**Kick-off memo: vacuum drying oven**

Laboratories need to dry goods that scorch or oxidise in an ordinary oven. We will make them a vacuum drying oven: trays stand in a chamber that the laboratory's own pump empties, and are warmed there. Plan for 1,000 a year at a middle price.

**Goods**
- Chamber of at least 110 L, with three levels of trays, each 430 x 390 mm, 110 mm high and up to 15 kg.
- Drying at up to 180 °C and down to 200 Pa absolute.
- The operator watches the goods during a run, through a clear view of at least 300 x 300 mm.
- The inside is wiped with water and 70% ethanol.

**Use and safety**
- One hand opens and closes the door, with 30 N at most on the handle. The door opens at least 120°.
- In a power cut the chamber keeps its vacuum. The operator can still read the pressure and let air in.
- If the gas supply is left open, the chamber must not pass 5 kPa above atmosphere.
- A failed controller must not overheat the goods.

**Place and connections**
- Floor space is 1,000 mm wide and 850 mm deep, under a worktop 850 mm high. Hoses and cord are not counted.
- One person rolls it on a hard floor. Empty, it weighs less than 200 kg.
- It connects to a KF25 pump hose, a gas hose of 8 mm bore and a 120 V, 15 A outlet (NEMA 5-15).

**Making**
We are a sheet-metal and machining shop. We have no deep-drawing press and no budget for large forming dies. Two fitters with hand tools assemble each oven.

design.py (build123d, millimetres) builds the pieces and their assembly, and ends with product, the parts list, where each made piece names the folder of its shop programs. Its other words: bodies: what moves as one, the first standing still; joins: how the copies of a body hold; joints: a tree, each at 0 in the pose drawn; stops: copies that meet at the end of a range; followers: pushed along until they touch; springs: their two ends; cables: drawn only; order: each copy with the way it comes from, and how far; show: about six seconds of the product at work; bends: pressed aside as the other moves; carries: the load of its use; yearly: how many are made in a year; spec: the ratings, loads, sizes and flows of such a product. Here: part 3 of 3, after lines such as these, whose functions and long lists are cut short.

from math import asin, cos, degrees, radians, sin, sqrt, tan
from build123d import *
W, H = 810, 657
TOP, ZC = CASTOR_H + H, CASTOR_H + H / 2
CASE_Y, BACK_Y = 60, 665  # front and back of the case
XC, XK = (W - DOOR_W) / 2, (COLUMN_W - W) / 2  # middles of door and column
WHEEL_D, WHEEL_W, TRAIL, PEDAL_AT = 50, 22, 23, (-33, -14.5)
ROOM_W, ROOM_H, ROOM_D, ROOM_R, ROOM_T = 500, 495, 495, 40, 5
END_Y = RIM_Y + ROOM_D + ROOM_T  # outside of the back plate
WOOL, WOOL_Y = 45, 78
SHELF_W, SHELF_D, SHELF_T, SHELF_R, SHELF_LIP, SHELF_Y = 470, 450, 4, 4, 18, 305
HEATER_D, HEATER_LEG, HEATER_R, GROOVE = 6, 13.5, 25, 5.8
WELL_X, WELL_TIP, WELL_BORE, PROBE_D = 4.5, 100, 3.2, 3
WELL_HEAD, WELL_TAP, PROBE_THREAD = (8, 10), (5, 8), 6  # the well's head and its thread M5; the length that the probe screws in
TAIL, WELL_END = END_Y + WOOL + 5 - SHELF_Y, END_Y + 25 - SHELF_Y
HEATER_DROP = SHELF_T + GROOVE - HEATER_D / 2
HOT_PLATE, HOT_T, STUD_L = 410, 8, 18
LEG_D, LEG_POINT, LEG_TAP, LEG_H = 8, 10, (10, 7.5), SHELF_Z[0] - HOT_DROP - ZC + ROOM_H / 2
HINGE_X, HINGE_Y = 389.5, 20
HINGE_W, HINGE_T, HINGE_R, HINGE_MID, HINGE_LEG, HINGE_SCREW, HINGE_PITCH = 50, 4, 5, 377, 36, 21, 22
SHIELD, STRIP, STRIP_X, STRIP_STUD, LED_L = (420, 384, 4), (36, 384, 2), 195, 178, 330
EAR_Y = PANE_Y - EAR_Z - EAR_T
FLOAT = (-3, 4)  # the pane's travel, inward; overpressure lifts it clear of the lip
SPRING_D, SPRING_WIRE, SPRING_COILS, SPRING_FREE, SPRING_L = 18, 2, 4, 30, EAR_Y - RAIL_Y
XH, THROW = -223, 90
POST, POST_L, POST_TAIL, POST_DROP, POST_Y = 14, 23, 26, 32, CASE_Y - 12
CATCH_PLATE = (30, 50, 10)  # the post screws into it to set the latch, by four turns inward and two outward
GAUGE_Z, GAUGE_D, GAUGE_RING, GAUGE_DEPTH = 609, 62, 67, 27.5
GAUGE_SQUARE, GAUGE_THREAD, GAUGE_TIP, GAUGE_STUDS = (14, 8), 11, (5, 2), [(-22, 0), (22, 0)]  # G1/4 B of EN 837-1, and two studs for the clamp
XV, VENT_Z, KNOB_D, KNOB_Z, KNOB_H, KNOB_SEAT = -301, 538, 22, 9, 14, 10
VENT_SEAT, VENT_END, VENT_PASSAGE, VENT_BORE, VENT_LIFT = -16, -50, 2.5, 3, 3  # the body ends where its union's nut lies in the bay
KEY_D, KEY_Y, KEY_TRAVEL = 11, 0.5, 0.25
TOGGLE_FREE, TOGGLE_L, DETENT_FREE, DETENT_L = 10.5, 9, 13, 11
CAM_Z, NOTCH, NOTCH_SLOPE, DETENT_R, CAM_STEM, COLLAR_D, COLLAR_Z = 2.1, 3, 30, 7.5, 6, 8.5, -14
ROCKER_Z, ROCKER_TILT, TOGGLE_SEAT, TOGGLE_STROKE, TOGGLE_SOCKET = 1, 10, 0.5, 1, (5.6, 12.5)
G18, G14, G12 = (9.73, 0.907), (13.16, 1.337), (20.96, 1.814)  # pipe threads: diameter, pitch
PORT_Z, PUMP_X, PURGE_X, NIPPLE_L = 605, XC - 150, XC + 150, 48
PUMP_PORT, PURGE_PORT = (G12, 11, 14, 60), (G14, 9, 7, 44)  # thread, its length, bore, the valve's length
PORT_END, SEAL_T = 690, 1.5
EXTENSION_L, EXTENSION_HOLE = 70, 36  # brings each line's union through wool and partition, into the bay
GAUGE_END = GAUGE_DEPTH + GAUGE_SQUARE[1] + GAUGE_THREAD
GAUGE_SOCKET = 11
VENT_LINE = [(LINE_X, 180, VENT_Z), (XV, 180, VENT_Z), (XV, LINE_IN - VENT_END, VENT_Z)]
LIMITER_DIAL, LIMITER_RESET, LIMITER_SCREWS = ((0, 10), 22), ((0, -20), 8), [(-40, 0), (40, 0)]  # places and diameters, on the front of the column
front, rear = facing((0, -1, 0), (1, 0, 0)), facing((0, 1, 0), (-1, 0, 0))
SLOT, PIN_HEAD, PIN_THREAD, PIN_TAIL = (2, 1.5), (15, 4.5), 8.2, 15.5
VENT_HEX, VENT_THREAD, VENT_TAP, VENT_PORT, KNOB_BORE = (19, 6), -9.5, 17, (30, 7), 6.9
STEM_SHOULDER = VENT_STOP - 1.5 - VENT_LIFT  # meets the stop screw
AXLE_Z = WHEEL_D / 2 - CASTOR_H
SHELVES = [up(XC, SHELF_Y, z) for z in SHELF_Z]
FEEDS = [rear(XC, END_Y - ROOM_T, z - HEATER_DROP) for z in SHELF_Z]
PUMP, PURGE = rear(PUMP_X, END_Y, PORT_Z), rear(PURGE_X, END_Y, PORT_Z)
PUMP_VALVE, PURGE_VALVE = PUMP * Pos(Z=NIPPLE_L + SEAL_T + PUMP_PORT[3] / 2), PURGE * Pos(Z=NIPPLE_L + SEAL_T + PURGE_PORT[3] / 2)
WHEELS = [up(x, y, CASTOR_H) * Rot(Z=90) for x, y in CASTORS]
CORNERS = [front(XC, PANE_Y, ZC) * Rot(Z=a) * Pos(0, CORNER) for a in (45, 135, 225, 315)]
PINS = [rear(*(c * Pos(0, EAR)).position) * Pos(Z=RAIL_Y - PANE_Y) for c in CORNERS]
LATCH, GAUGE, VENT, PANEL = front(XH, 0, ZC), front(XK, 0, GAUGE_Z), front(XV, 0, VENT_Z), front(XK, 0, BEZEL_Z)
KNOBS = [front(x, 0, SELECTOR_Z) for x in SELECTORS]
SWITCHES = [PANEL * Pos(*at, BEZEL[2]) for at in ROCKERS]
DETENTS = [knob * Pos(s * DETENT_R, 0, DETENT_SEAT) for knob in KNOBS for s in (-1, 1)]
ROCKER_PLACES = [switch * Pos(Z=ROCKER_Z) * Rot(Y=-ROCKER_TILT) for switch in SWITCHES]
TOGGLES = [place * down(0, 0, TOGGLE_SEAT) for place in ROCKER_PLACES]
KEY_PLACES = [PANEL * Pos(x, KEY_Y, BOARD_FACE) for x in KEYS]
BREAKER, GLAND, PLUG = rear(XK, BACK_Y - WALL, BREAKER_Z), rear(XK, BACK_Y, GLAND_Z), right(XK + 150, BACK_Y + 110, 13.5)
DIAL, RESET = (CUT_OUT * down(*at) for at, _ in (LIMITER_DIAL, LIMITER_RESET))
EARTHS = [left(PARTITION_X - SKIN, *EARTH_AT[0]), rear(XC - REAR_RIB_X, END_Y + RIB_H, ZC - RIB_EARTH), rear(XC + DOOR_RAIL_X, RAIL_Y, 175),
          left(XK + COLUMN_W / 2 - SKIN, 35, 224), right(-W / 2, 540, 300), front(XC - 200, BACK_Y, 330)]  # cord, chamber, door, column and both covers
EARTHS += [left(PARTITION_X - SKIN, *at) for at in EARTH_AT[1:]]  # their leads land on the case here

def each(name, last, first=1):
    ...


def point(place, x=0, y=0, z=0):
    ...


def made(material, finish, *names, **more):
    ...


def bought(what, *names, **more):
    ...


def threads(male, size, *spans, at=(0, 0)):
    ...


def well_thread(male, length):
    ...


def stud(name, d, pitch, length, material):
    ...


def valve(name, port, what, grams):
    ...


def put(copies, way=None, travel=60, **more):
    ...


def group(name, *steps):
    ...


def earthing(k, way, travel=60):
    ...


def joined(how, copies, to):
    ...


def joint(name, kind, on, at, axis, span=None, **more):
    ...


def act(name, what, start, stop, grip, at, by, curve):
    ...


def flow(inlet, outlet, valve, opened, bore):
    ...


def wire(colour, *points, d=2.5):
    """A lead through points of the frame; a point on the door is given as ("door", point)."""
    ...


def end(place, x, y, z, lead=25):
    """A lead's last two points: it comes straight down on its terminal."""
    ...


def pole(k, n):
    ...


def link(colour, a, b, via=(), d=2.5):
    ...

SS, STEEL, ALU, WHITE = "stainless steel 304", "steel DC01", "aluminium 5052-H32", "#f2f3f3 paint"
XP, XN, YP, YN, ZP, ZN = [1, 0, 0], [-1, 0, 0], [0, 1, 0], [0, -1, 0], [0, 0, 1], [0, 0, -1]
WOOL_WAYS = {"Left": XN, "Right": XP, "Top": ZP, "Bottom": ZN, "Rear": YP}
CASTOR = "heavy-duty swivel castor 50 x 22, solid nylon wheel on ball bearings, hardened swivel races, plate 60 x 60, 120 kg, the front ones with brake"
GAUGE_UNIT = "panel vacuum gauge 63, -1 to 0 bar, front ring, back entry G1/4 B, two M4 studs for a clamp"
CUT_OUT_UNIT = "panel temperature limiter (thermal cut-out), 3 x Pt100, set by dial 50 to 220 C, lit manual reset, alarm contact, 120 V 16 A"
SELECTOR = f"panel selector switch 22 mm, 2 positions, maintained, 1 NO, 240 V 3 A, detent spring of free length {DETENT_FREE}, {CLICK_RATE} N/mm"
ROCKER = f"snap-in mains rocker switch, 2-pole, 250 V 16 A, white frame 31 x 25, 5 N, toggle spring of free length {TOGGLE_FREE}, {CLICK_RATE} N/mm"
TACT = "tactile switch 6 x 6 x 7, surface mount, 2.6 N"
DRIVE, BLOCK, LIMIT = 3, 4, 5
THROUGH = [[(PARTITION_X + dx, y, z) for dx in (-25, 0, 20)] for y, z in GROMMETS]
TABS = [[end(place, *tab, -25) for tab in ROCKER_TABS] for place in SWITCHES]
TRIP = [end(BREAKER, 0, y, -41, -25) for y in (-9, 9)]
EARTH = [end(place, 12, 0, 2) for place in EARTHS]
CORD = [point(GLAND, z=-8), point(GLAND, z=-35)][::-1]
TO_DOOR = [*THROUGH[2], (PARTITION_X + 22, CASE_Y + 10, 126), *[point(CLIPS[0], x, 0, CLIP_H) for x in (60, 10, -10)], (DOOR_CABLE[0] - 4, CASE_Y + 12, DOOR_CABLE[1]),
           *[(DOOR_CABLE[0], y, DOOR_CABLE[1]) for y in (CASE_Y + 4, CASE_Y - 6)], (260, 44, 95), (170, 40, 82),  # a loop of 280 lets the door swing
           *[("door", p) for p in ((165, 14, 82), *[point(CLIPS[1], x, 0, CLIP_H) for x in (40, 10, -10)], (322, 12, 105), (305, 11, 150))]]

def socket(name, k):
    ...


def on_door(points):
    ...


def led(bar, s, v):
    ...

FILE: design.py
CABLES = [
    wire("black", point(PLUG, z=46), point(PLUG, z=90), point(GLAND, 20, -70, 90), point(GLAND, z=40), point(GLAND, z=-8), d=9.6),
    link("black", CORD, pole(BLOCK, 0)), link("white", CORD, pole(BLOCK, 1)), link("green", CORD, EARTH[0]),
    link("black", pole(BLOCK, 4), TRIP[0]), link("black", TRIP[1], TABS[1][0]), link("white", pole(BLOCK, 5), TABS[1][2]),
    link("black", TABS[1][1], pole(BLOCK, 2)), link("white", TABS[1][3], pole(BLOCK, 3)),
    link("black", pole(BLOCK, 6), pole(LIMIT, 0)), link("white", pole(BLOCK, 7), pole(LIMIT, 1)),
    link("black", pole(BLOCK, 6), pole(DRIVE, 0)), link("white", pole(BLOCK, 7), pole(DRIVE, 2)),
    link("red", pole(DRIVE, 1), socket("supply", 0), d=1.5), link("blue", pole(DRIVE, 3), socket("supply", 1), d=1.5),
    link("red", pole(DRIVE, 1), TABS[0][0], d=1.5),
    *[link("yellow", pole(LIMIT, 10 + k), socket("limiter", k), [(XK - 30, 110, 370)], 1.5) for k in (0, 1)],  # tells the controller of a trip
    link("red", TABS[0][1], led(1, 1, -1), TO_DOOR, 1.5), link("blue", pole(DRIVE, 3), led(1, -1, -1), TO_DOOR, 1.5),
    *[link(colour, led(1, s, 1), led(0, s, 1), on_door([(XC, 12, ZC + SHIELD[1] / 2 + 10)]), 1.5) for colour, s in (("red", 1), ("blue", -1))],
    link("green", EARTH[6], on_door(end(EARTHS[2], 12, 0, 2, 12)), TO_DOOR), link("green", EARTH[6], EARTH[1], THROUGH[0]),
    link("green", EARTH[7], EARTH[3], [(XK - 10, 200, 240), (XK + 20, 75, 224)]), link("green", EARTH[7], EARTH[4], [(XK, 450, 130)]), link("green", EARTH[7], EARTH[5], [*THROUGH[0], (XC - 200, 630, 160)]),
]
for k, feed in enumerate(FEEDS):
    legs = [end(feed, s * HEATER_LEG, 0, ROOM_T + WOOL + 17, 15) for s in (-1, 1)]
    probes = [end(SHELVES[k] * rear(s * WELL_X, WELL_END, -HEATER_DROP), 0, 0, 8, 65) for s in (-1, 1)]  # the controller's, the limiter's
    CABLES += [link("black", pole(LIMIT, 4), pole(k, 0)), link("black", pole(k, 2), legs[0], THROUGH[0]), link("white", pole(BLOCK, 7), legs[1], THROUGH[0]),
               link("red", socket("relays", 2 * k), pole(k, 1), d=1.5), link("blue", socket("relays", 2 * k + 1), pole(k, 3), d=1.5),
               link("grey", socket("probes", 2 * k), probes[0], [(XK - 30, 330, 440), *THROUGH[1]], 3), link("grey", pole(LIMIT, 6 + k), probes[1], [(XK - 30, 330, 440), *THROUGH[1]], 3)]
for knob, coil in zip(KNOBS, (PURGE_VALVE, PUMP_VALVE)):
    tabs = [[point(coil, 42, 42, z), point(coil, 27, 42, z)] for z in (-5, 5)]
    over = [*THROUGH[1], (PUMP_X - 70, BACK_Y - 15, PORT_Z - 60)] + ([(XC, BACK_Y - 15, PORT_Z - 40)] if coil is PURGE_VALVE else [])
    CABLES += [link("black", pole(BLOCK, 2), end(knob, 0, 15, -45, -30)), link("black", end(knob, 0, -15, -45, -30), tabs[0], [(XK - 30, 400, 330), *over]),
               link("white", pole(BLOCK, 3), tabs[1], over)]

PIECES = {
    **made(STEEL, WHITE, "Base", "Front", "Back", "Wrapper", "Partition", "Side cover", "Rear cover", "Door", "Door rail"),
    **made("mild steel S235", WHITE, "Base rail", "Doubler", "Catch plate", "Hinge boss", "Latch boss"),
    **made(STEEL, "#0086cd paint", "Column", "Stay"),
    **made("galvanised steel DX51D", "zinc steel", "Gauge clamp"),
    **made(SS, "stainless steel", "Chamber top", "Chamber bottom", "Back plate", "Rib", "Back rib", "Foot rib", "Pump nipple", "Purge nipple", "Pump flange", "Gas barb",
           "Vent line", "Gauge line", "Shelf leg", "Shelf bracket", "Feedthrough", "Clamp ring", "Top hinge", "Bottom hinge",
           "Catch post", "Pane pin", "Spindle", "Vent stem"),
    **made("stainless steel 420", "stainless steel", "Top pin", "Bottom pin", "Catch pin", "Hook"),
    **made("stainless steel 303", "stainless steel", "Vent body"),
    **made("spring steel", "zinc steel", "Spring"),
    **made(ALU, "aluminium", "Shelf", "Light strip", "Relay plate"), **made("aluminium 6061-T6", "aluminium", "Heater plate"),
    **made("aluminium 6063-T6", "aluminium", "Pane holder"),
    **made("silicone", "#1c1d28 rubber", "Door gasket", "Liner"),
    **made("soda-lime glass", "clear", "Pane", treatment="toughened to EN 12150, heat-soaked to EN 14179"), **made("PC", "clear", "Shield"),
    **made("PA6-GF30", "#0a8fe0 plastic", "Handle"), **made("TPE", "#0a8fe0 plastic", "Handle cap"),
    **made("ABS V0", "#c3dcf5 plastic", "Bezel"), **made("ABS V0", "#1f3fb4 plastic", "Key"),
    **made("acetal (POM)", "black plastic", "Vent knob"), **made("FR4", "green", "Board"),
    **bought("CLINCH M6", "Clinch nut"), **bought(f"STUD M4x{STUD_L}", "Shelf stud", finish=SS),
    **bought("CLINCH M6", "Rib nut", material="hardened stainless steel A286", finish=SS),  # the unplated kind for stainless sheet, to 90 HRB
    **bought("serrated flange nut M4, stainless A2", "Plate nut", "Shelf nut", material=SS, finish=SS, grams=1.5, threads=threads(False, (4, 0.7), (0, 4.6))),
    **bought("TAPPING 4.2x9.5", "Cover screw", "Column screw"), **bought("TAPPING 4.2x13", "Plate screw"), **bought("TAPPING 2.9x9.5", "Bezel screw"), **bought("TAPPING 2.2x6.5", "Board screw"),
    **bought("ISO4017 M6x12", "Castor bolt", "Chamber bolt"), **bought("ISO4762 M8x16", "Top hinge screw", finish=SS), **bought("ISO4762 M8x20", "Bottom hinge screw", finish=SS),
    **bought("ISO7045 M4x8", "Unit screw", finish=SS), **bought("ISO7045 M4x12", "Ring screw", finish=SS), **bought("ISO7045 M5x12", "Latch screw"),
    **bought("DIN1587 M5", "Bracket nut", finish="stainless steel"), **bought("DIN1587 M8", "Bottom pin nut", finish="stainless steel"),
    **bought("ISO4035 M8", "Top pin nut", "Bottom lock nut"), **bought("ISO4035 M10", "Catch nut"), **bought("ISO4035 M16x1", "Vent nut"), **bought("ISO4026 M3x5", "Vent stop", finish=SS),
    **bought("ISO10511 M4", "Shield nut"), **bought("ISO4032 M4", "Gauge nut"), **bought("ISO4032 M5", "Earth nut"), **bought("ISO7040 M6", "Pane nut"),
    **bought("ISO7089 M5", "Bracket washer", finish=SS), **bought("NYLON M12", "Handle washer"),
    **bought("wave spring washer 12 x 18 x 0.2, for 12 mm shaft, 25 N", "Wave washer", material="spring steel", finish="bright steel", flexible=True, grams=0.2),
    **bought("shim ring DIN 988, 12 x 18 x 0.5", "Latch shim", material="steel", finish="bright steel"),
    **bought("large or penny washer ISO7093 M6, 18 x 1.6, zinc steel", "Pane washer", material="zinc steel", finish="zinc steel"),
    **bought("large or penny washer ISO7093 M5, 15 x 1, zinc steel", "Hook washer", material="zinc steel", finish="zinc steel"),
    **bought("hardened dowel pin 4 m6 x 16, steel, ISO 8734", "Stop dowel", material="hardened steel, 60 HRC", finish="ground steel"),
    **bought("ORING 3x1.5", "Vent O-ring", material="rubber FKM"), **bought("ORING 52x3", "Feedthrough seal", material="rubber FKM"),
    **bought("flat sealing ring DIN 7603 21 x 26 x 1.5, copper, for G 1/2", "Pump seal", material="copper", finish="copper"),
    **bought("flat sealing ring DIN 7603 14 x 18 x 1.5, copper", "Purge seal", material="copper", finish="copper"),
    **bought("gauge sealing ring EN 837-1 for G1/4, 5.2 x 9.5 x 1.5, copper", "Gauge seal", material="copper", finish="copper"),
    **stud("Bracket stud", 5, 0.8, 10, SS), **stud("Earth stud", 5, 0.8, 10, SS), **stud("Shield stud", 4, 0.7, 12, "mild steel S235"), **stud("Pane stud", 6, 1, 45, "mild steel S235"),
    **bought("ring terminal M5, bare", "Earth terminal", material="copper", finish="tin"), **bought("toothed lock washer DIN 6797 A, M5", "Earth washer", material="zinc steel", finish="zinc steel"),
    **bought("flanged plain bush 6 x 8 x 10, flange 12, plastic", "Hinge bush", material="filled pa6 with solid lubricant", finish="dark grey plastic"),
    **bought(CASTOR, "Castor plate", "Castor fork", material="mild steel S235", finish="black paint", grams=110),
    **bought(CASTOR, "Castor pedal", material="mild steel S235", finish="black paint", grams=26), **bought(CASTOR, "Castor wheel", material="PA6", finish="black plastic", grams=40),
    **{f"{side} insulation": {"bought": f"mineral wool slab for 400 C, foil-faced, cut to size, {side.lower()}", "material": "mineral wool", "finish": "aluminium", "grams": 400 if side == "Floor" else 1100} for side in (*WOOL_WAYS, "Floor")},
    **valve("Pump", PUMP_PORT, "G1/2, orifice 13", 650), **valve("Purge", PURGE_PORT, "G1/4, orifice 6", 400),
    **bought("compression fitting, R1/8 male to tube 6, stainless", "Line fitting", material=SS, finish=SS, threads=threads(True, G18, (0, -ROOM_T))),
    **bought("hexagon extension nipple, R1/8 male to Rp1/8 female, 70 long, stainless", "Line extension", material=SS, finish=SS,
             threads=threads(True, G18, (0, -ROOM_T)) + threads(False, G18, (EXTENSION_L, EXTENSION_L - 7))),
    **bought("compression fitting, G1/4 female to tube 6, stainless", "Gauge fitting", material=SS, finish=SS, threads=threads(False, G14, (0, GAUGE_SOCKET))),
    **bought("tubular heating element 120 V 430 W, 6 mm, stainless sheath, cold ends", "Heater", material=SS, finish=SS, grams=300),
    **bought("thermowell 6 x 168, bore 3.2, one end closed, head tapped M5, stainless", "Well", material=SS, finish=SS, threads=well_thread(False, WELL_TAP[1])),
    **bought("Pt100 temperature sensor, stainless sheath 3 x 165, with knurled screw M5", "Probe", material=SS, finish=SS, grams=12, threads=well_thread(True, PROBE_THREAD)),
    **bought("LED light bar 12 V 4 W, warm white, 330 x 12", "LED bar", material="aluminium", finish="#ffd98a, lit", grams=18),
    **bought(GAUGE_UNIT, "Gauge case", material=SS, finish="chrome", grams=130,
             threads=threads(True, G14, (GAUGE_THREAD - GAUGE_END, -GAUGE_END)) + [t for at in GAUGE_STUDS for t in threads(True, (4, 0.7), (-GAUGE_DEPTH, -GAUGE_DEPTH - 10), at=at)]),
    **bought(GAUGE_UNIT, "Gauge dial", material="aluminium", finish="white paint"), **bought(GAUGE_UNIT, "Gauge pointer", material="aluminium", finish="black paint"),
    **bought(GAUGE_UNIT, "Gauge window", material="PC", finish="clear"),
    **bought(SELECTOR, "Selector head", material="PA6", finish="black plastic", grams=12, threads=threads(True, (22, 1.5), (-1, -16))),
    **bought(SELECTOR, "Selector nut", material="PA6", finish="grey plastic", threads=threads(False, (22, 1.5), (0, 5))),
    **bought(SELECTOR, "Selector knob", material="PA6", finish="black plastic"), **bought(SELECTOR, "Selector contacts", material="PA6", finish="grey plastic", grams=20),
    **bought(ROCKER, "Rocker switch", material="PA6", finish="white plastic"), **bought(ROCKER, "Rocker", material="PA6", finish="#0a8fe0 plastic"),
    **bought(SELECTOR, "Selector plunger", material="acetal (POM)", finish="white plastic"), **bought(SELECTOR, "Selector spring", material="spring steel", finish="zinc steel", grams=0.3),
    **bought(ROCKER, "Rocker plunger", material="PA6", finish="white plastic"), **bought(ROCKER, "Rocker spring", material="spring steel", finish="zinc steel", grams=0.3),
    **bought(ROCKER, "Rocker blade", material="brass C260", finish="silver"),
    **bought(TACT, "Key switch", "Key button", material="PA6", finish="black plastic"),
    **bought("graphic LCD display module 128 x 96, serial, 72 x 50, backlit, 5 V, with flex tail", "Display", material="glass", finish="#5d7470, lit", grams=30),
    **bought("solid state relay 10 A, 24 to 380 V AC, control 3 to 32 V DC", "Relay", material="PBT-GF30 V0", finish="black plastic", grams=105),
    **bought(CUT_OUT_UNIT, "Limiter", material="PC V0", finish="grey plastic", grams=220, threads=[t for at in LIMITER_SCREWS for t in threads(False, (4, 0.7), (0, 8), at=at)]),
    **bought(CUT_OUT_UNIT, "Limiter dial", material="PC V0", finish="black plastic"), **bought(CUT_OUT_UNIT, "Limiter reset", material="PC V0", finish="red plastic"),
    **bought("potted power supply 120 V to 12 V 20 W, 118 x 35 x 26", "Power supply", material="PC V0", finish="white plastic", grams=140),
    **bought("barrier terminal block, 4 poles, 300 V 25 A", "Terminal block", material="bakelite", finish="black plastic", grams=50),
    **bought("thermal circuit breaker 15 A, push to reset, bush M11", "Breaker", material="bakelite", finish="black plastic", grams=25, threads=threads(True, (11, 1), (0, 10))),
    **bought("panel nut M11 x 1", "Breaker nut", material="brass", finish="nickel", threads=threads(False, (11, 1), (0, 3))),
    **bought("nylon cord gland with strain relief, M16 x 1.5, for cord to 10", "Cord gland", material="PA6", finish="black plastic", threads=threads(True, (16, 1.5), (0, -8))),
    **bought("gland locknut M16 x 1.5", "Gland nut", material="PA6", finish="black plastic", threads=threads(False, (16, 1.5), (0, 5))),
    **bought("nylon snap bushing (grommet) for a hole of 20", "Grommet", material="PA6", finish="black plastic"),
    **bought("nylon snap bushing (grommet) for a hole of 16", "Door grommet", material="PA6", finish="black plastic"),
    **bought("self-adhesive nylon cable clip, 19 x 19, for a bundle of 7", "Cable clip", material="PA6", finish="white plastic"),
    **bought("moulded mains plug NEMA 5-15P on 2 m of cord SJT 14/3", "Plug", material="PVC", finish="black plastic", grams=60),
}
for name, planned in {"Pump nipple": threads(True, G12, (NIPPLE_L, NIPPLE_L + SEAL_T + PUMP_PORT[1])), "Purge nipple": threads(True, G14, (NIPPLE_L, NIPPLE_L + SEAL_T + PURGE_PORT[1])),
                      "Pump flange": threads(True, G12, (0, -SEAL_T - PUMP_PORT[1])), "Gas barb": threads(True, G14, (0, -SEAL_T - PURGE_PORT[1])),
                      "Top pin": threads(True, (8, 1.25), (-2, -PIN_THREAD)), "Bottom pin": threads(True, (8, 1.25), (0, -PIN_TAIL)),
                      "Bottom hinge": threads(False, (8, 1.25), (0, HINGE_T)), "Shelf leg": threads(False, (4, 0.7), (0, -LEG_TAP[1])),
                      "Catch post": threads(True, (10, 1.5), (0, -POST_TAIL)), "Catch plate": threads(False, (10, 1.5), (0, CATCH_PLATE[2])),
                      "Vent stem": threads(True, (10, 1), (-8, STEM_SHOULDER)), "Vent body": threads(False, (10, 1), (0, VENT_HEX[1] - VENT_TAP))}.items():
    PIECES[name]["threads"] = planned

DOOR_SWING = 215  # there is no stay: just beyond this the door meets its hinge brackets
CORNER_WAYS = [[round(v, 4) for v in Plane(c).y_dir] for c in CORNERS]
SHELF_FIXINGS = [each("Shelf leg", 2) + each("Plate nut", 10), each("Plate nut", 22, 11), each("Plate nut", 34, 23)]
LEVER_GRIP, PORT_L = point(LATCH, 0, -90, 38), PORT_END - END_Y
# The springs press the pane on the gasket and the hook on the ball. As the lever opens, the door follows the ramp
# while the pane stays on the gasket, until the washers on the latch's side meet their holders
AJAR = round(degrees(FLOAT[1] / (HINGE_X - PINS[0].position.X)), 2)
LATCH_BY = [*each("Spring", 4), ["Pane-1", "Door gasket-1"], ["Hook-1", "Catch pin-1"], ["Spindle-1", "Handle washer-1"], ["Wave washer-1", "Latch shim-1"]]
# The switches' plungers: body, the body it slides in, its spring's seat and length, stroke, spring, plunger, what it rides on
CLICKS = [(f"toggle {k}", on, place, TOGGLE_L, TOGGLE_STROKE, f"Rocker spring-{k}", f"Rocker plunger-{k}", f"Rocker blade-{k}") for k, (on, place) in enumerate(zip(("light", "power"), TOGGLES), 1)]
CLICKS += [(f"detent {k}", "frame", place, DETENT_L, NOTCH, f"Selector spring-{k}", f"Selector plunger-{k}", f"Selector knob-{(k + 1) // 2}") for k, place in enumerate(DETENTS, 1)]


def click(on):
    return [by for *_, spring, plunger, cam in CLICKS if cam == on for by in (spring, [plunger, cam])]


product = {
    "name": "Vacuum drying oven, 125 L",
    "yearly": 1000,
    "pieces": PIECES,

    "bodies": {
        "frame": ["Base-1"],
        "swing": each("Spring", 4),
        "door": ["Door-1", "Shield-1", "Latch boss-1", "Stop dowel-1", "Handle washer-1", "Latch shim-1", "Earth stud-3", "Earth terminal-3", "Earth washer-3", "Earth nut-3", "Cable clip-2",
                 *[c for name in ("Door rail", "Hinge boss", "Hinge bush", "Light strip", "LED bar") for c in each(name, 2)],
                 *[c for name in ("Shield stud", "Shield nut", "Pane stud", "Pane pin", "Pane washer", "Pane nut") for c in each(name, 4)]],
        "pane": ["Pane-1", *each("Liner", 4), *each("Pane holder", 4)],
        "lever": ["Spindle-1", "Handle-1", "Handle cap-1", "Hook-1", "Hook washer-1", "Wave washer-1", *each("Latch screw", 2)],
        "vent": ["Vent stem-1", "Vent knob-1", "Vent O-ring-1"],
        "purge knob": ["Selector knob-1"], "pump knob": ["Selector knob-2"], "light": ["Rocker-1", "Rocker spring-1"], "power": ["Rocker-2", "Rocker spring-2"],
        **{name: [plunger] for name, *_, plunger, _ in CLICKS},
        "limit": ["Limiter dial-1"], "reset": ["Limiter reset-1"], "pointer": ["Gauge pointer-1"], "pump valve": ["Pump plunger-1"], "purge valve": ["Purge plunger-1"],
        **{f"key {k}": [f"Key-{k}", f"Key button-{k}"] for k in range(1, 6)},
        **{f"swivel {k}": [f"Castor fork-{k}"] for k in range(1, 5)}, **{f"wheel {k}": [f"Castor wheel-{k}"] for k in range(1, 5)},
        **{f"brake {k}": [f"Castor pedal-{k}"] for k in (1, 2)},
    },
    "joins": [
        # Case, door and column: spot welds in the laps, stitch welds on rails, plates and bosses; studs are discharge-welded
        *joined("weld", ["Front-1", "Back-1", "Wrapper-1", "Base rail-1", "Base rail-2", "Doubler-2"], "Base-1"),
        *joined("weld", ["Partition-1", "Wrapper-1", "Doubler-1", "Catch plate-1"], "Front-1"), *joined("weld", ["Partition-1", "Wrapper-1"], "Back-1"),
        *joined("weld", [*each("Door rail", 2), *each("Hinge boss", 2), *each("Shield stud", 4)], "Door-1"),
        *joined("weld", ["Latch boss-1", *each("Pane stud", 2)], "Door rail-1"), *joined("weld", each("Pane stud", 4, 3), "Door rail-2"),
        *joined("weld", each("Stay", 2), "Column-1"), *joined("weld", each("Earth stud", 8), ["Partition-1", "Back rib-1", "Door rail-2", "Column-1", "Side cover-1", "Rear cover-1", "Partition-1", "Partition-1"]),
        # Chamber: TIG; shell and nipples tight all round, ribs stitched; heaters and wells are silver-brazed by torch in their feedthroughs, at their cold ends
        ["Chamber top-1", "Chamber bottom-1", "weld"], *joined("weld", ["Chamber top-1", "Chamber bottom-1", "Pump nipple-1", "Purge nipple-1", *each("Back rib", 2), *each("Bracket stud", 10, 5)], "Back plate-1"),
        *joined("weld", [*each("Rib", 9), *each("Bracket stud", 4, 3)], "Chamber top-1"),
        *joined("weld", [*[f"Rib-{k}" for k in (2, 3, 5, 6, 8, 9, 10)], *each("Foot rib", 2), *each("Bracket stud", 2)], "Chamber bottom-1"),
        *joined("solder", each("Heater", 3), each("Feedthrough", 3)), *joined("solder", each("Well", 6), each("Feedthrough", 3)),
        *joined("press", each("Clinch nut", 16), "Base-1"), *joined("press", each("Rib nut", 4), each("Foot rib", 2)), *joined("press", each("Shelf stud", 42), each("Shelf", 3)),
        *joined("glue", [f"{side} insulation-1" for side in WOOL_WAYS], ["Chamber top-1"] * 3 + ["Chamber bottom-1", "Back plate-1"]), ["Floor insulation-1", "Base-1", "glue"],  # bound with foil tape
        ["Gauge window-1", "Gauge case-1", "crimp"],
        ["Door gasket-1", "Chamber top-1", "press"], ["Door gasket-1", "Chamber bottom-1", "press"],
        *joined("crimp", ["Line fitting-1", "Line fitting-3"], "Vent line-1"), *joined("crimp", ["Line fitting-2", "Gauge fitting-1"], "Gauge line-1"),  # ferrules drawn up by their nuts
        *joined("glue", each("Liner", 4), "Pane-1"), *joined("glue", each("Pane holder", 4), each("Liner", 4)),  # silicone adhesive
        *joined("glue", each("LED bar", 2), each("Light strip", 2)), *joined("press", each("Hinge bush", 2), each("Hinge boss", 2)),
        ["Stop dowel-1", "Latch boss-1", "press"], ["Catch pin-1", "Catch post-1", "press"], ["Handle cap-1", "Handle-1", "press"],
        ["Vent knob-1", "Vent stem-1", "press"], ["Vent O-ring-1", "Vent stem-1", "press"],  # the O-ring is stretched over the flared tip
        ["Display-1", "Board-1", "glue"],  # by foam tape; its tail folds round the edge to a socket behind
        *joined("solder", each("Key switch", 5), "Board-1"), *joined("snap", each("Rocker switch", 2), "Bezel-1"),
        *joined("snap", each("Grommet", 3), "Partition-1"), ["Door grommet-1", "Front-1", "snap"], *joined("glue", each("Cable clip", 2), ["Front-1", "Door-1"]),
        # These are screwed: PTFE paste for 260 C seals the taper threads, and thread locker holds the lever's screws and the vent's stop
        *joined("glue", each("Line extension", 2), "Chamber top-1"), *joined("glue", each("Line fitting", 3), [*each("Line extension", 2), "Vent body-1"]),
        *joined("glue", each("Latch screw", 2), "Spindle-1"), ["Vent stop-1", "Vent body-1", "glue"],
    ],
    "joints": [
        joint("door", "hinge", "frame", [HINGE_X, HINGE_Y, ZC], ZP, [0, DOOR_SWING], moves="swing", after={"lever": THROW}),
        joint("ajar", "hinge", "swing", [HINGE_X, HINGE_Y, ZC], ZP, [0, AJAR], moves="door"),
        joint("lever", "hinge", "door", point(LATCH), YN, [0, THROW], holds_by=["Wave washer-1", "Latch shim-1"]),
        # The pane's float on the pins of the latched door; the vacuum takes it 3 in, and only with the door open does it lie on all its washers
        joint("pane", "slide", "swing", [XC, EAR_Y, ZC], YP, list(FLOAT), holds_by=["Pane-1", "Door gasket-1"]),
        joint("vent", "screw", "frame", point(VENT), YN, [0, 360 * VENT_LIFT], pitch=1),
        joint("limit", "hinge", "frame", point(DIAL), YP, [0, 270], holds_by=["Limiter dial-1", "Limiter-1"]), joint("reset", "slide", "frame", point(RESET), YP, [0, 2]),
        *[joint(name, "hinge", "frame", point(place), YP, [0, 90], holds_by=[f"Selector knob-{k}", f"Selector plunger-{2 * k}"]) for k, (name, place) in enumerate(zip(("purge knob", "pump knob"), KNOBS), 1)],
        *[joint(name, "hinge", "frame", point(place), ZP, [0, 2 * ROCKER_TILT], holds_by=[f"Rocker plunger-{k}", f"Rocker blade-{k}"]) for k, (name, place) in enumerate(zip(("light", "power"), ROCKER_PLACES), 1)],
        *[joint(name, "slide", on, point(seat), point(Rot(seat.orientation), z=1), [-stroke, 0.5]) for name, on, seat, _, stroke, *_ in CLICKS],
        joint("pointer", "hinge", "frame", point(GAUGE), YN, [0, 270], holds_by="load"),
        # Each plunger is lifted by its coil while its selector is on, and shut by a spring inside the valve
        *[joint(name.lower() + " valve", "slide", "frame", point(place, y=20), ZP, [0, 5], holds_by=[name + " plunger-1", name + " valve-1"]) for name, place in (("Pump", PUMP_VALVE), ("Purge", PURGE_VALVE))],
        *[joint(f"key {k}", "slide", "frame", point(place), YP, [0, KEY_TRAVEL]) for k, place in enumerate(KEY_PLACES, 1)],
        *[joint(f"swivel {k}", "hinge", "frame", point(place), ZP) for k, place in enumerate(WHEELS, 1)],
        *[joint(f"wheel {k}", "hinge", f"swivel {k}", point(place, -TRAIL, 0, AXLE_Z), XP) for k, place in enumerate(WHEELS, 1)],
        *[joint(f"brake {k}", "hinge", f"swivel {k}", point(place, PEDAL_AT[0], 0, PEDAL_AT[1]), XP, [0, 15], holds_by=[f"Castor pedal-{k}", f"Castor fork-{k}"]) for k, place in enumerate(WHEELS[:2], 1)],
    ],
    "stops": [
        *[{"joint": "lever", "at": at, "between": ["Hook-1", "Stop dowel-1"]} for at in (0, THROW)],
        {"joint": "pane", "at": FLOAT[0], "between": ["Pane holder-1", "Pane pin-1"]}, {"joint": "pane", "at": FLOAT[1], "between": ["Pane holder-1", "Pane washer-1"]},
        {"joint": "door", "at": 0, "between": ["Pane-1", "Door gasket-1"]}, {"joint": "vent", "at": 0, "between": ["Vent stem-1", "Vent body-1"]},
        {"joint": "vent", "at": 360 * VENT_LIFT, "between": ["Vent stem-1", "Vent stop-1"]}, {"joint": "ajar", "at": AJAR, "between": ["Pane washer-1", "Pane holder-1"]},
    ],
    "followers": [
        {"joint": "ajar", "between": ["Hook-1", "Catch pin-1"], "toward": 1},
        *[{"joint": name, "between": [plunger, cam], "toward": 1} for name, *_, plunger, cam in CLICKS],
    ],
    "bends": [["Door gasket-1", "Pane-1"]],
    "springs": [
        *[{"copy": f"Spring-{k}", "from": ["door", point(place)], "to": ["pane", point(place, z=SPRING_L)]} for k, place in enumerate(PINS, 1)],
        *[{"copy": spring, "from": [on, point(seat)], "to": [name, point(seat, z=length)]} for name, on, seat, length, _, spring, *_ in CLICKS],
    ],
    "cables": CABLES,
    "order": [
        put("Base-1"), put(each("Clinch nut", 16), ZP), put(each("Base rail", 2), ZP), put("Doubler-2", ZP),
        group("front", put("Front-1"), put(["Doubler-1", "Catch plate-1"], YP)), put("@front", YN),
        put("Partition-1", YP), put(["Earth stud-1", "Earth stud-7", "Earth stud-8"], XN), put("Back-1", YP), put("Wrapper-1", ZP, 700),
        *[put([f"Castor {p}-{k}" for p in ("plate", "fork", "wheel", "pedal")[:4 if k < 3 else 3]], ZN) for k in range(1, 5)],
        *[put([f"Castor bolt-{k + j}" for k in range(0, 16, 4) for j in pair], path=[[0, 0, -13], [x, 0, 0]]) for pair, x in (((1, 2), -40), ((3, 4), 40))],
        *[group(f"foot rib {k}", put(f"Foot rib-{k}"), put(each("Rib nut", 2 * k, 2 * k - 1), ZP)) for k in (1, 2)],
        *[group(f"heater {k}", put(f"Heater-{k}"), put(f"Feedthrough-{k}", YP, 100), put(each("Well", 2 * k, 2 * k - 1), YP, 200)) for k in (1, 2, 3)],
        *[group(f"heater plate {k}", put(f"Heater plate-{k}"), put(f"@heater {k}", ZP)) for k in (1, 2, 3)],
        *[group(f"shelf {k}", put(f"Shelf-{k}"), put(each("Shelf stud", 14 * k, 14 * k - 13), ZP), put(f"@heater plate {k}", ZN),
                put(SHELF_FIXINGS[k - 1], ZN), put(f"Feedthrough seal-{k}", YP, 100)) for k in (1, 2, 3)],
        group("back plate", put("Back plate-1"), put(each("Bracket stud", 10, 5), YN)),
        group("chamber", put("Chamber bottom-1"), put("Chamber top-1", ZP), put(["Bracket stud-1", "Bracket stud-3"], XP), put(["Bracket stud-2", "Bracket stud-4"], XN),
              put("@back plate", YP), put(["Pump nipple-1", "Purge nipple-1", *each("Back rib", 2)], YP), put("Earth stud-2", YP),
              *[put([f"Rib-{k + j}" for j in (0, 3, 6)], way) for k, way in ((1, ZP), (2, XN), (3, XP))], put("Rib-10", ZN), put("@foot rib 1", ZN), put("@foot rib 2", ZN),
              *[put([f"{name}-{k}" for k in copies], way) for copies, way in ((range(5, 11), YN), ((1, 3), XP), ((2, 4), XN)) for name in ("Shelf bracket", "Bracket washer", "Bracket nut")],
              *[step for k in (3, 2, 1) for step in (put(f"@shelf {k}", path=[[0, -100, 0], [0, 0, 20], [0, -500, 0]]), put(each("Shelf nut", 2 * k, 2 * k - 1), path=[[0, 0, -16], [0, -600, 0]]))],
              put(each("Clamp ring", 3), YP, 100), put(each("Ring screw", 12), YP, 100), put(each("Probe", 6), YP, 200),
              *[put(f"{side} insulation-1", way, 100) for side, way in WOOL_WAYS.items()],
              put(["Pump seal-1", "Purge seal-1"], YP), put(["Pump valve-1", "Pump plunger-1"], YP), put(["Purge valve-1", "Purge plunger-1"], YP),
              put(["Pump seal-2", "Purge seal-2"], YP), put(["Pump flange-1", "Gas barb-1"], YP),
              *earthing(2, YP)),
        group("catch", put("Catch post-1"), put("Catch pin-1", ZP), put("Catch nut-1", YP)), put("@catch", YN),
        put(each("Grommet", 3), path=[[150, 0, 0], [0, 700, 0]]), put("Door grommet-1", YN), put("Cable clip-1", YP, 650),
        put("Floor insulation-1", path=[[0, 0, 60], [0, 700, 0]]), put("@chamber", YP, 700), put(each("Chamber bolt", 4), ZN, 80), put("Door gasket-1", YN),
        put(each("Line extension", 2), XN, 260), put(each("Line fitting", 2), XN, 200),
        put("Top hinge-1", YN), put("Bottom hinge-1", YN), put(each("Top hinge screw", 2) + each("Bottom hinge screw", 2), YN, 80),
        group("pane", put("Pane-1"), *[put(f"{name}-{k}", way) for k, way in enumerate(CORNER_WAYS, 1) for name in ("Liner", "Pane holder")]),
        group("door", put("Door-1"), put(each("Door rail", 2), YP), put(each("Hinge boss", 2), YP), put("Latch boss-1", YP),
              put([*each("Shield stud", 4), *each("Pane stud", 4), "Earth stud-3"], YP), put("Stop dowel-1", YP), put("Hinge bush-1", ZP), put("Hinge bush-2", ZN),
              put("Shield-1", YP), put(each("Light strip", 2), YP), put([*each("LED bar", 2), *each("Shield nut", 4), "Cable clip-2"], YP), *earthing(3, YP),
              put("Handle washer-1", YN), put("Spindle-1", YN), put("Latch shim-1", YP), put("Wave washer-1", YP), put("Hook-1", YP), put("Hook washer-1", YP), put("Latch screw-1", YP),
              put("Handle-1", YN), put("Latch screw-2", YN), put("Handle cap-1", YN),
              put(each("Pane pin", 4), YP), put(each("Spring", 4), YP), put("@pane", YP), put(each("Pane washer", 4), YP), put(each("Pane nut", 4), YP)),
        put("@door", path=[[-11, 0, 0], [0, -100, 0]]), put(["Top pin nut-1", "Bottom lock nut-1"], XP), put("Top pin-1", ZP), put("Bottom pin-1", ZN), put("Bottom pin nut-1", ZN),
        group("relay plate", put("Relay plate-1"), put([*each("Relay", 3), "Power supply-1", "Terminal block-1"], XN), put(each("Unit screw", 10), XN)),
        put("@relay plate", XN, 200), put(each("Plate screw", 4), XN, 200), *[step for k in (1, 7, 8) for step in earthing(k, XN, 200)],
        put("Breaker-1", path=[[0, -100, 0], [-100, 0, 0]]), put("Breaker nut-1", YP), put("Cord gland-1", YP), put("Gland nut-1", path=[[0, -100, 0], [0, 0, 60], [-100, 0, 0]]),
        *[put(name, path=[[-20, 0, 0], [0, 120, 0], [-200, 0, 0]]) for name in ("Vent line-1", "Gauge line-1")],
        group("board", put("Board-1"), *[put([f"Key switch-{k}", f"Key button-{k}"], YN) for k in range(1, 6)], put("Display-1", YN), put(each("Key", 5), YN)),
        group("bezel", put("Bezel-1"), put("@board", YP), put(each("Board screw", 4), YP), *[put([f"Rocker switch-{k}", f"Rocker-{k}", f"Rocker spring-{k}", f"Rocker plunger-{k}", f"Rocker blade-{k}"], YN) for k in (1, 2)]),
        group("vent stem", put("Vent stem-1"), put("Vent knob-1", YN), put("Vent O-ring-1", YP)),
        group("column", put("Column-1"), put(each("Stay", 2), YP), put("Earth stud-4", path=[[-10, 0, 0], [0, 60, 0]]),
              *[put(f"Earth {p}-4", path=[[-20, 0, 0], [0, 60, 0]]) for p in ("terminal", "washer", "nut")], put("@bezel", YN), put(each("Bezel screw", 4), YP),
              put([f"Gauge {p}-1" for p in ("case", "dial", "pointer", "window")], YN), put("Gauge clamp-1", YP), put(each("Gauge nut", 2), YP), put("Gauge seal-1", YP), put("Gauge fitting-1", YP),
              put("Vent body-1", YN), put("Vent nut-1", YP), put("Line fitting-3", YP), put("@vent stem", YN), put("Vent stop-1", ZN, 20),
              *[put([f"Selector head-{k}", f"Selector knob-{k}", *each("Selector spring", 2 * k, 2 * k - 1), *each("Selector plunger", 2 * k, 2 * k - 1)], YN) for k in (1, 2)],
              put(each("Selector nut", 2), YP), put(each("Selector contacts", 2), YP),
              put(["Limiter-1", "Limiter dial-1", "Limiter reset-1"], YP), put(each("Unit screw", 12, 11), YN)),
        put("@column", YN, 100), put(each("Column screw", 2), path=[[0, 120, 0], [0, 0, 60], [-150, 0, 0]]), put(each("Column screw", 4, 3), path=[[0, 120, 0], [0, 0, -65], [-150, 0, 0]]),
        group("side cover", put("Side cover-1"), put("Earth stud-5", XP), *earthing(5, XP)), put("@side cover", XN), put(each("Cover screw", 4), XN),
        group("rear cover", put("Rear cover-1"), put("Earth stud-6", YN), *earthing(6, YN)), put("@rear cover", YP), put(each("Cover screw", 10, 5), YP), put("Plug-1", ZP),
    ],
    "show": [
        {"move": {"lever": THROW}, "seconds": 0.7}, {"move": {"door": 110}, "seconds": 1.3}, {"move": {"door": 0}, "seconds": 1.2}, {"move": {"lever": 0}, "seconds": 0.6},
        {"move": {"power": 20, "light": 20}, "seconds": 0.3}, {"light": True, "seconds": 0.4}, {"move": {"pump knob": 90, "pump valve": 5}, "seconds": 0.4},
        {"move": {"pointer": 265}, "seconds": 1.3},
    ],
    "carries": [{"on": [shelf], "newtons": 200} for shelf in each("Shelf", 3)],
    "spec": {
        "size": [W, None, None], "grams": 162000, "volts": 120, "watts": 1360, "hot": {heater: 350 for heater in each("Heater", 3)},
        "mates": [["Pump flange-1", "KF 25"]],
        "wetted": ["Chamber top-1", "Chamber bottom-1", "Back plate-1", *each("Shelf", 3), "Pane-1", "Door gasket-1", "Feedthrough-1", "Feedthrough seal-1",
                   "Heater-1", "Heater plate-1", "Well-1", "Pump valve-1", "Purge valve-1", "Vent line-1", "Vent body-1", "Vent stem-1", "Vent O-ring-1"],
        "meets": ["water", "ethanol"], "range_c": [20, 200],
        "flows": [flow(point(PUMP, z=1 - ROOM_T), point(PUMP, z=PORT_L - 4), "pump valve", 5, 12),
                  flow(point(PURGE, z=PORT_L - 1), point(PURGE, z=1 - ROOM_T), "purge valve", 5, 4),
                  flow(point(VENT, z=KNOB_Z + KNOB_H - 1), [XC - ROOM_W / 2 - 1, *VENT_LINE[0][1:]], "vent", 720, 1.5)],
        "loads": [{"joint": "lever", "newtons": 150}, {"in": "Chamber top-1", "bar": 1}],  # the 1 bar presses from outside
        "acts": [
            act("castor brake", "brake 1", 0, 15, "Castor pedal-1", point(WHEELS[0], PEDAL_AT[0] - 30, 0, PEDAL_AT[1] - 1.5), ["the bought castor's brake cam"], [[0, 5], [10, 60], [15, 20]]),
            act("clamp the pump hose", "KF 25 clamp", 0, 1080, "Pump flange-1", point(PUMP, z=PORT_L), ["the centring ring's seal"], [[0, 20], [720, 60], [1080, 600]]),
            act("hose on barb", "Hose of 8 bore", 0, 20, "Gas barb-1", point(PURGE, z=PORT_L), ["the hose's stretch over the barbs"], [[0, 0], [5, 30], [11, 42], [17, 50], [20, 50]]),
            act("unlatch", "lever", 0, THROW, "Handle-1", LEVER_GRIP, LATCH_BY, [[0, 10], [11, 10], [15, 1], [90, 1]]),
            act("door", "door", 0, 110, "Handle-1", LEVER_GRIP, ["adhesion of the gasket", ["Hinge bush-2", "Bottom lock nut-1"]], [[0, 12], [1, 10], [3, 1], [110, 1]]),
            act("slide a tray in", "Tray", 0, SHELF_D, "Shelf-2", point(SHELVES[1], 0, -SHELF_D / 2), ["friction of a tray of 2 kg"], [[0, 2], [50, 8], [SHELF_D, 8]]),
            act("lid latch", "lever", THROW, 0, "Handle-1", LEVER_GRIP, LATCH_BY, [[90, 1], [58, 2], [54, 10], [15, 18], [11, 10], [0, 10]]),
            act("shut the vent", "vent", 720, 0, "Vent knob-1", point(VENT, z=KNOB_Z + KNOB_H / 2), [["Vent O-ring-1", "Vent body-1"]], [[720, 5], [108, 5], [10, 40], [0, 150]]),
            act("switch on", "power", 0, 20, "Rocker-2", point(SWITCHES[1], 9.5, 0, 6.1), click("Rocker blade-2"), [[0, 5], [8, 5], [12, -1], [20, -2]]),
            act("key press", "key 3", 0, KEY_TRAVEL, "Key-3", point(KEY_PLACES[2], z=8.5), ["the bought switch's dome"], [[0, 0.5], [0.15, 2.6], [0.22, 1.3], [KEY_TRAVEL, 2.6]]),
            *[act("knob detent", name, 0, 90, f"Selector knob-{k + 1}", point(KNOBS[k], z=17), click(f"Selector knob-{k + 1}"), [[0, 100], [35, 200], [55, -50], [90, -30]])
              for name, k in (("pump knob", 1), ("purge knob", 0))],
        ],
    },
}
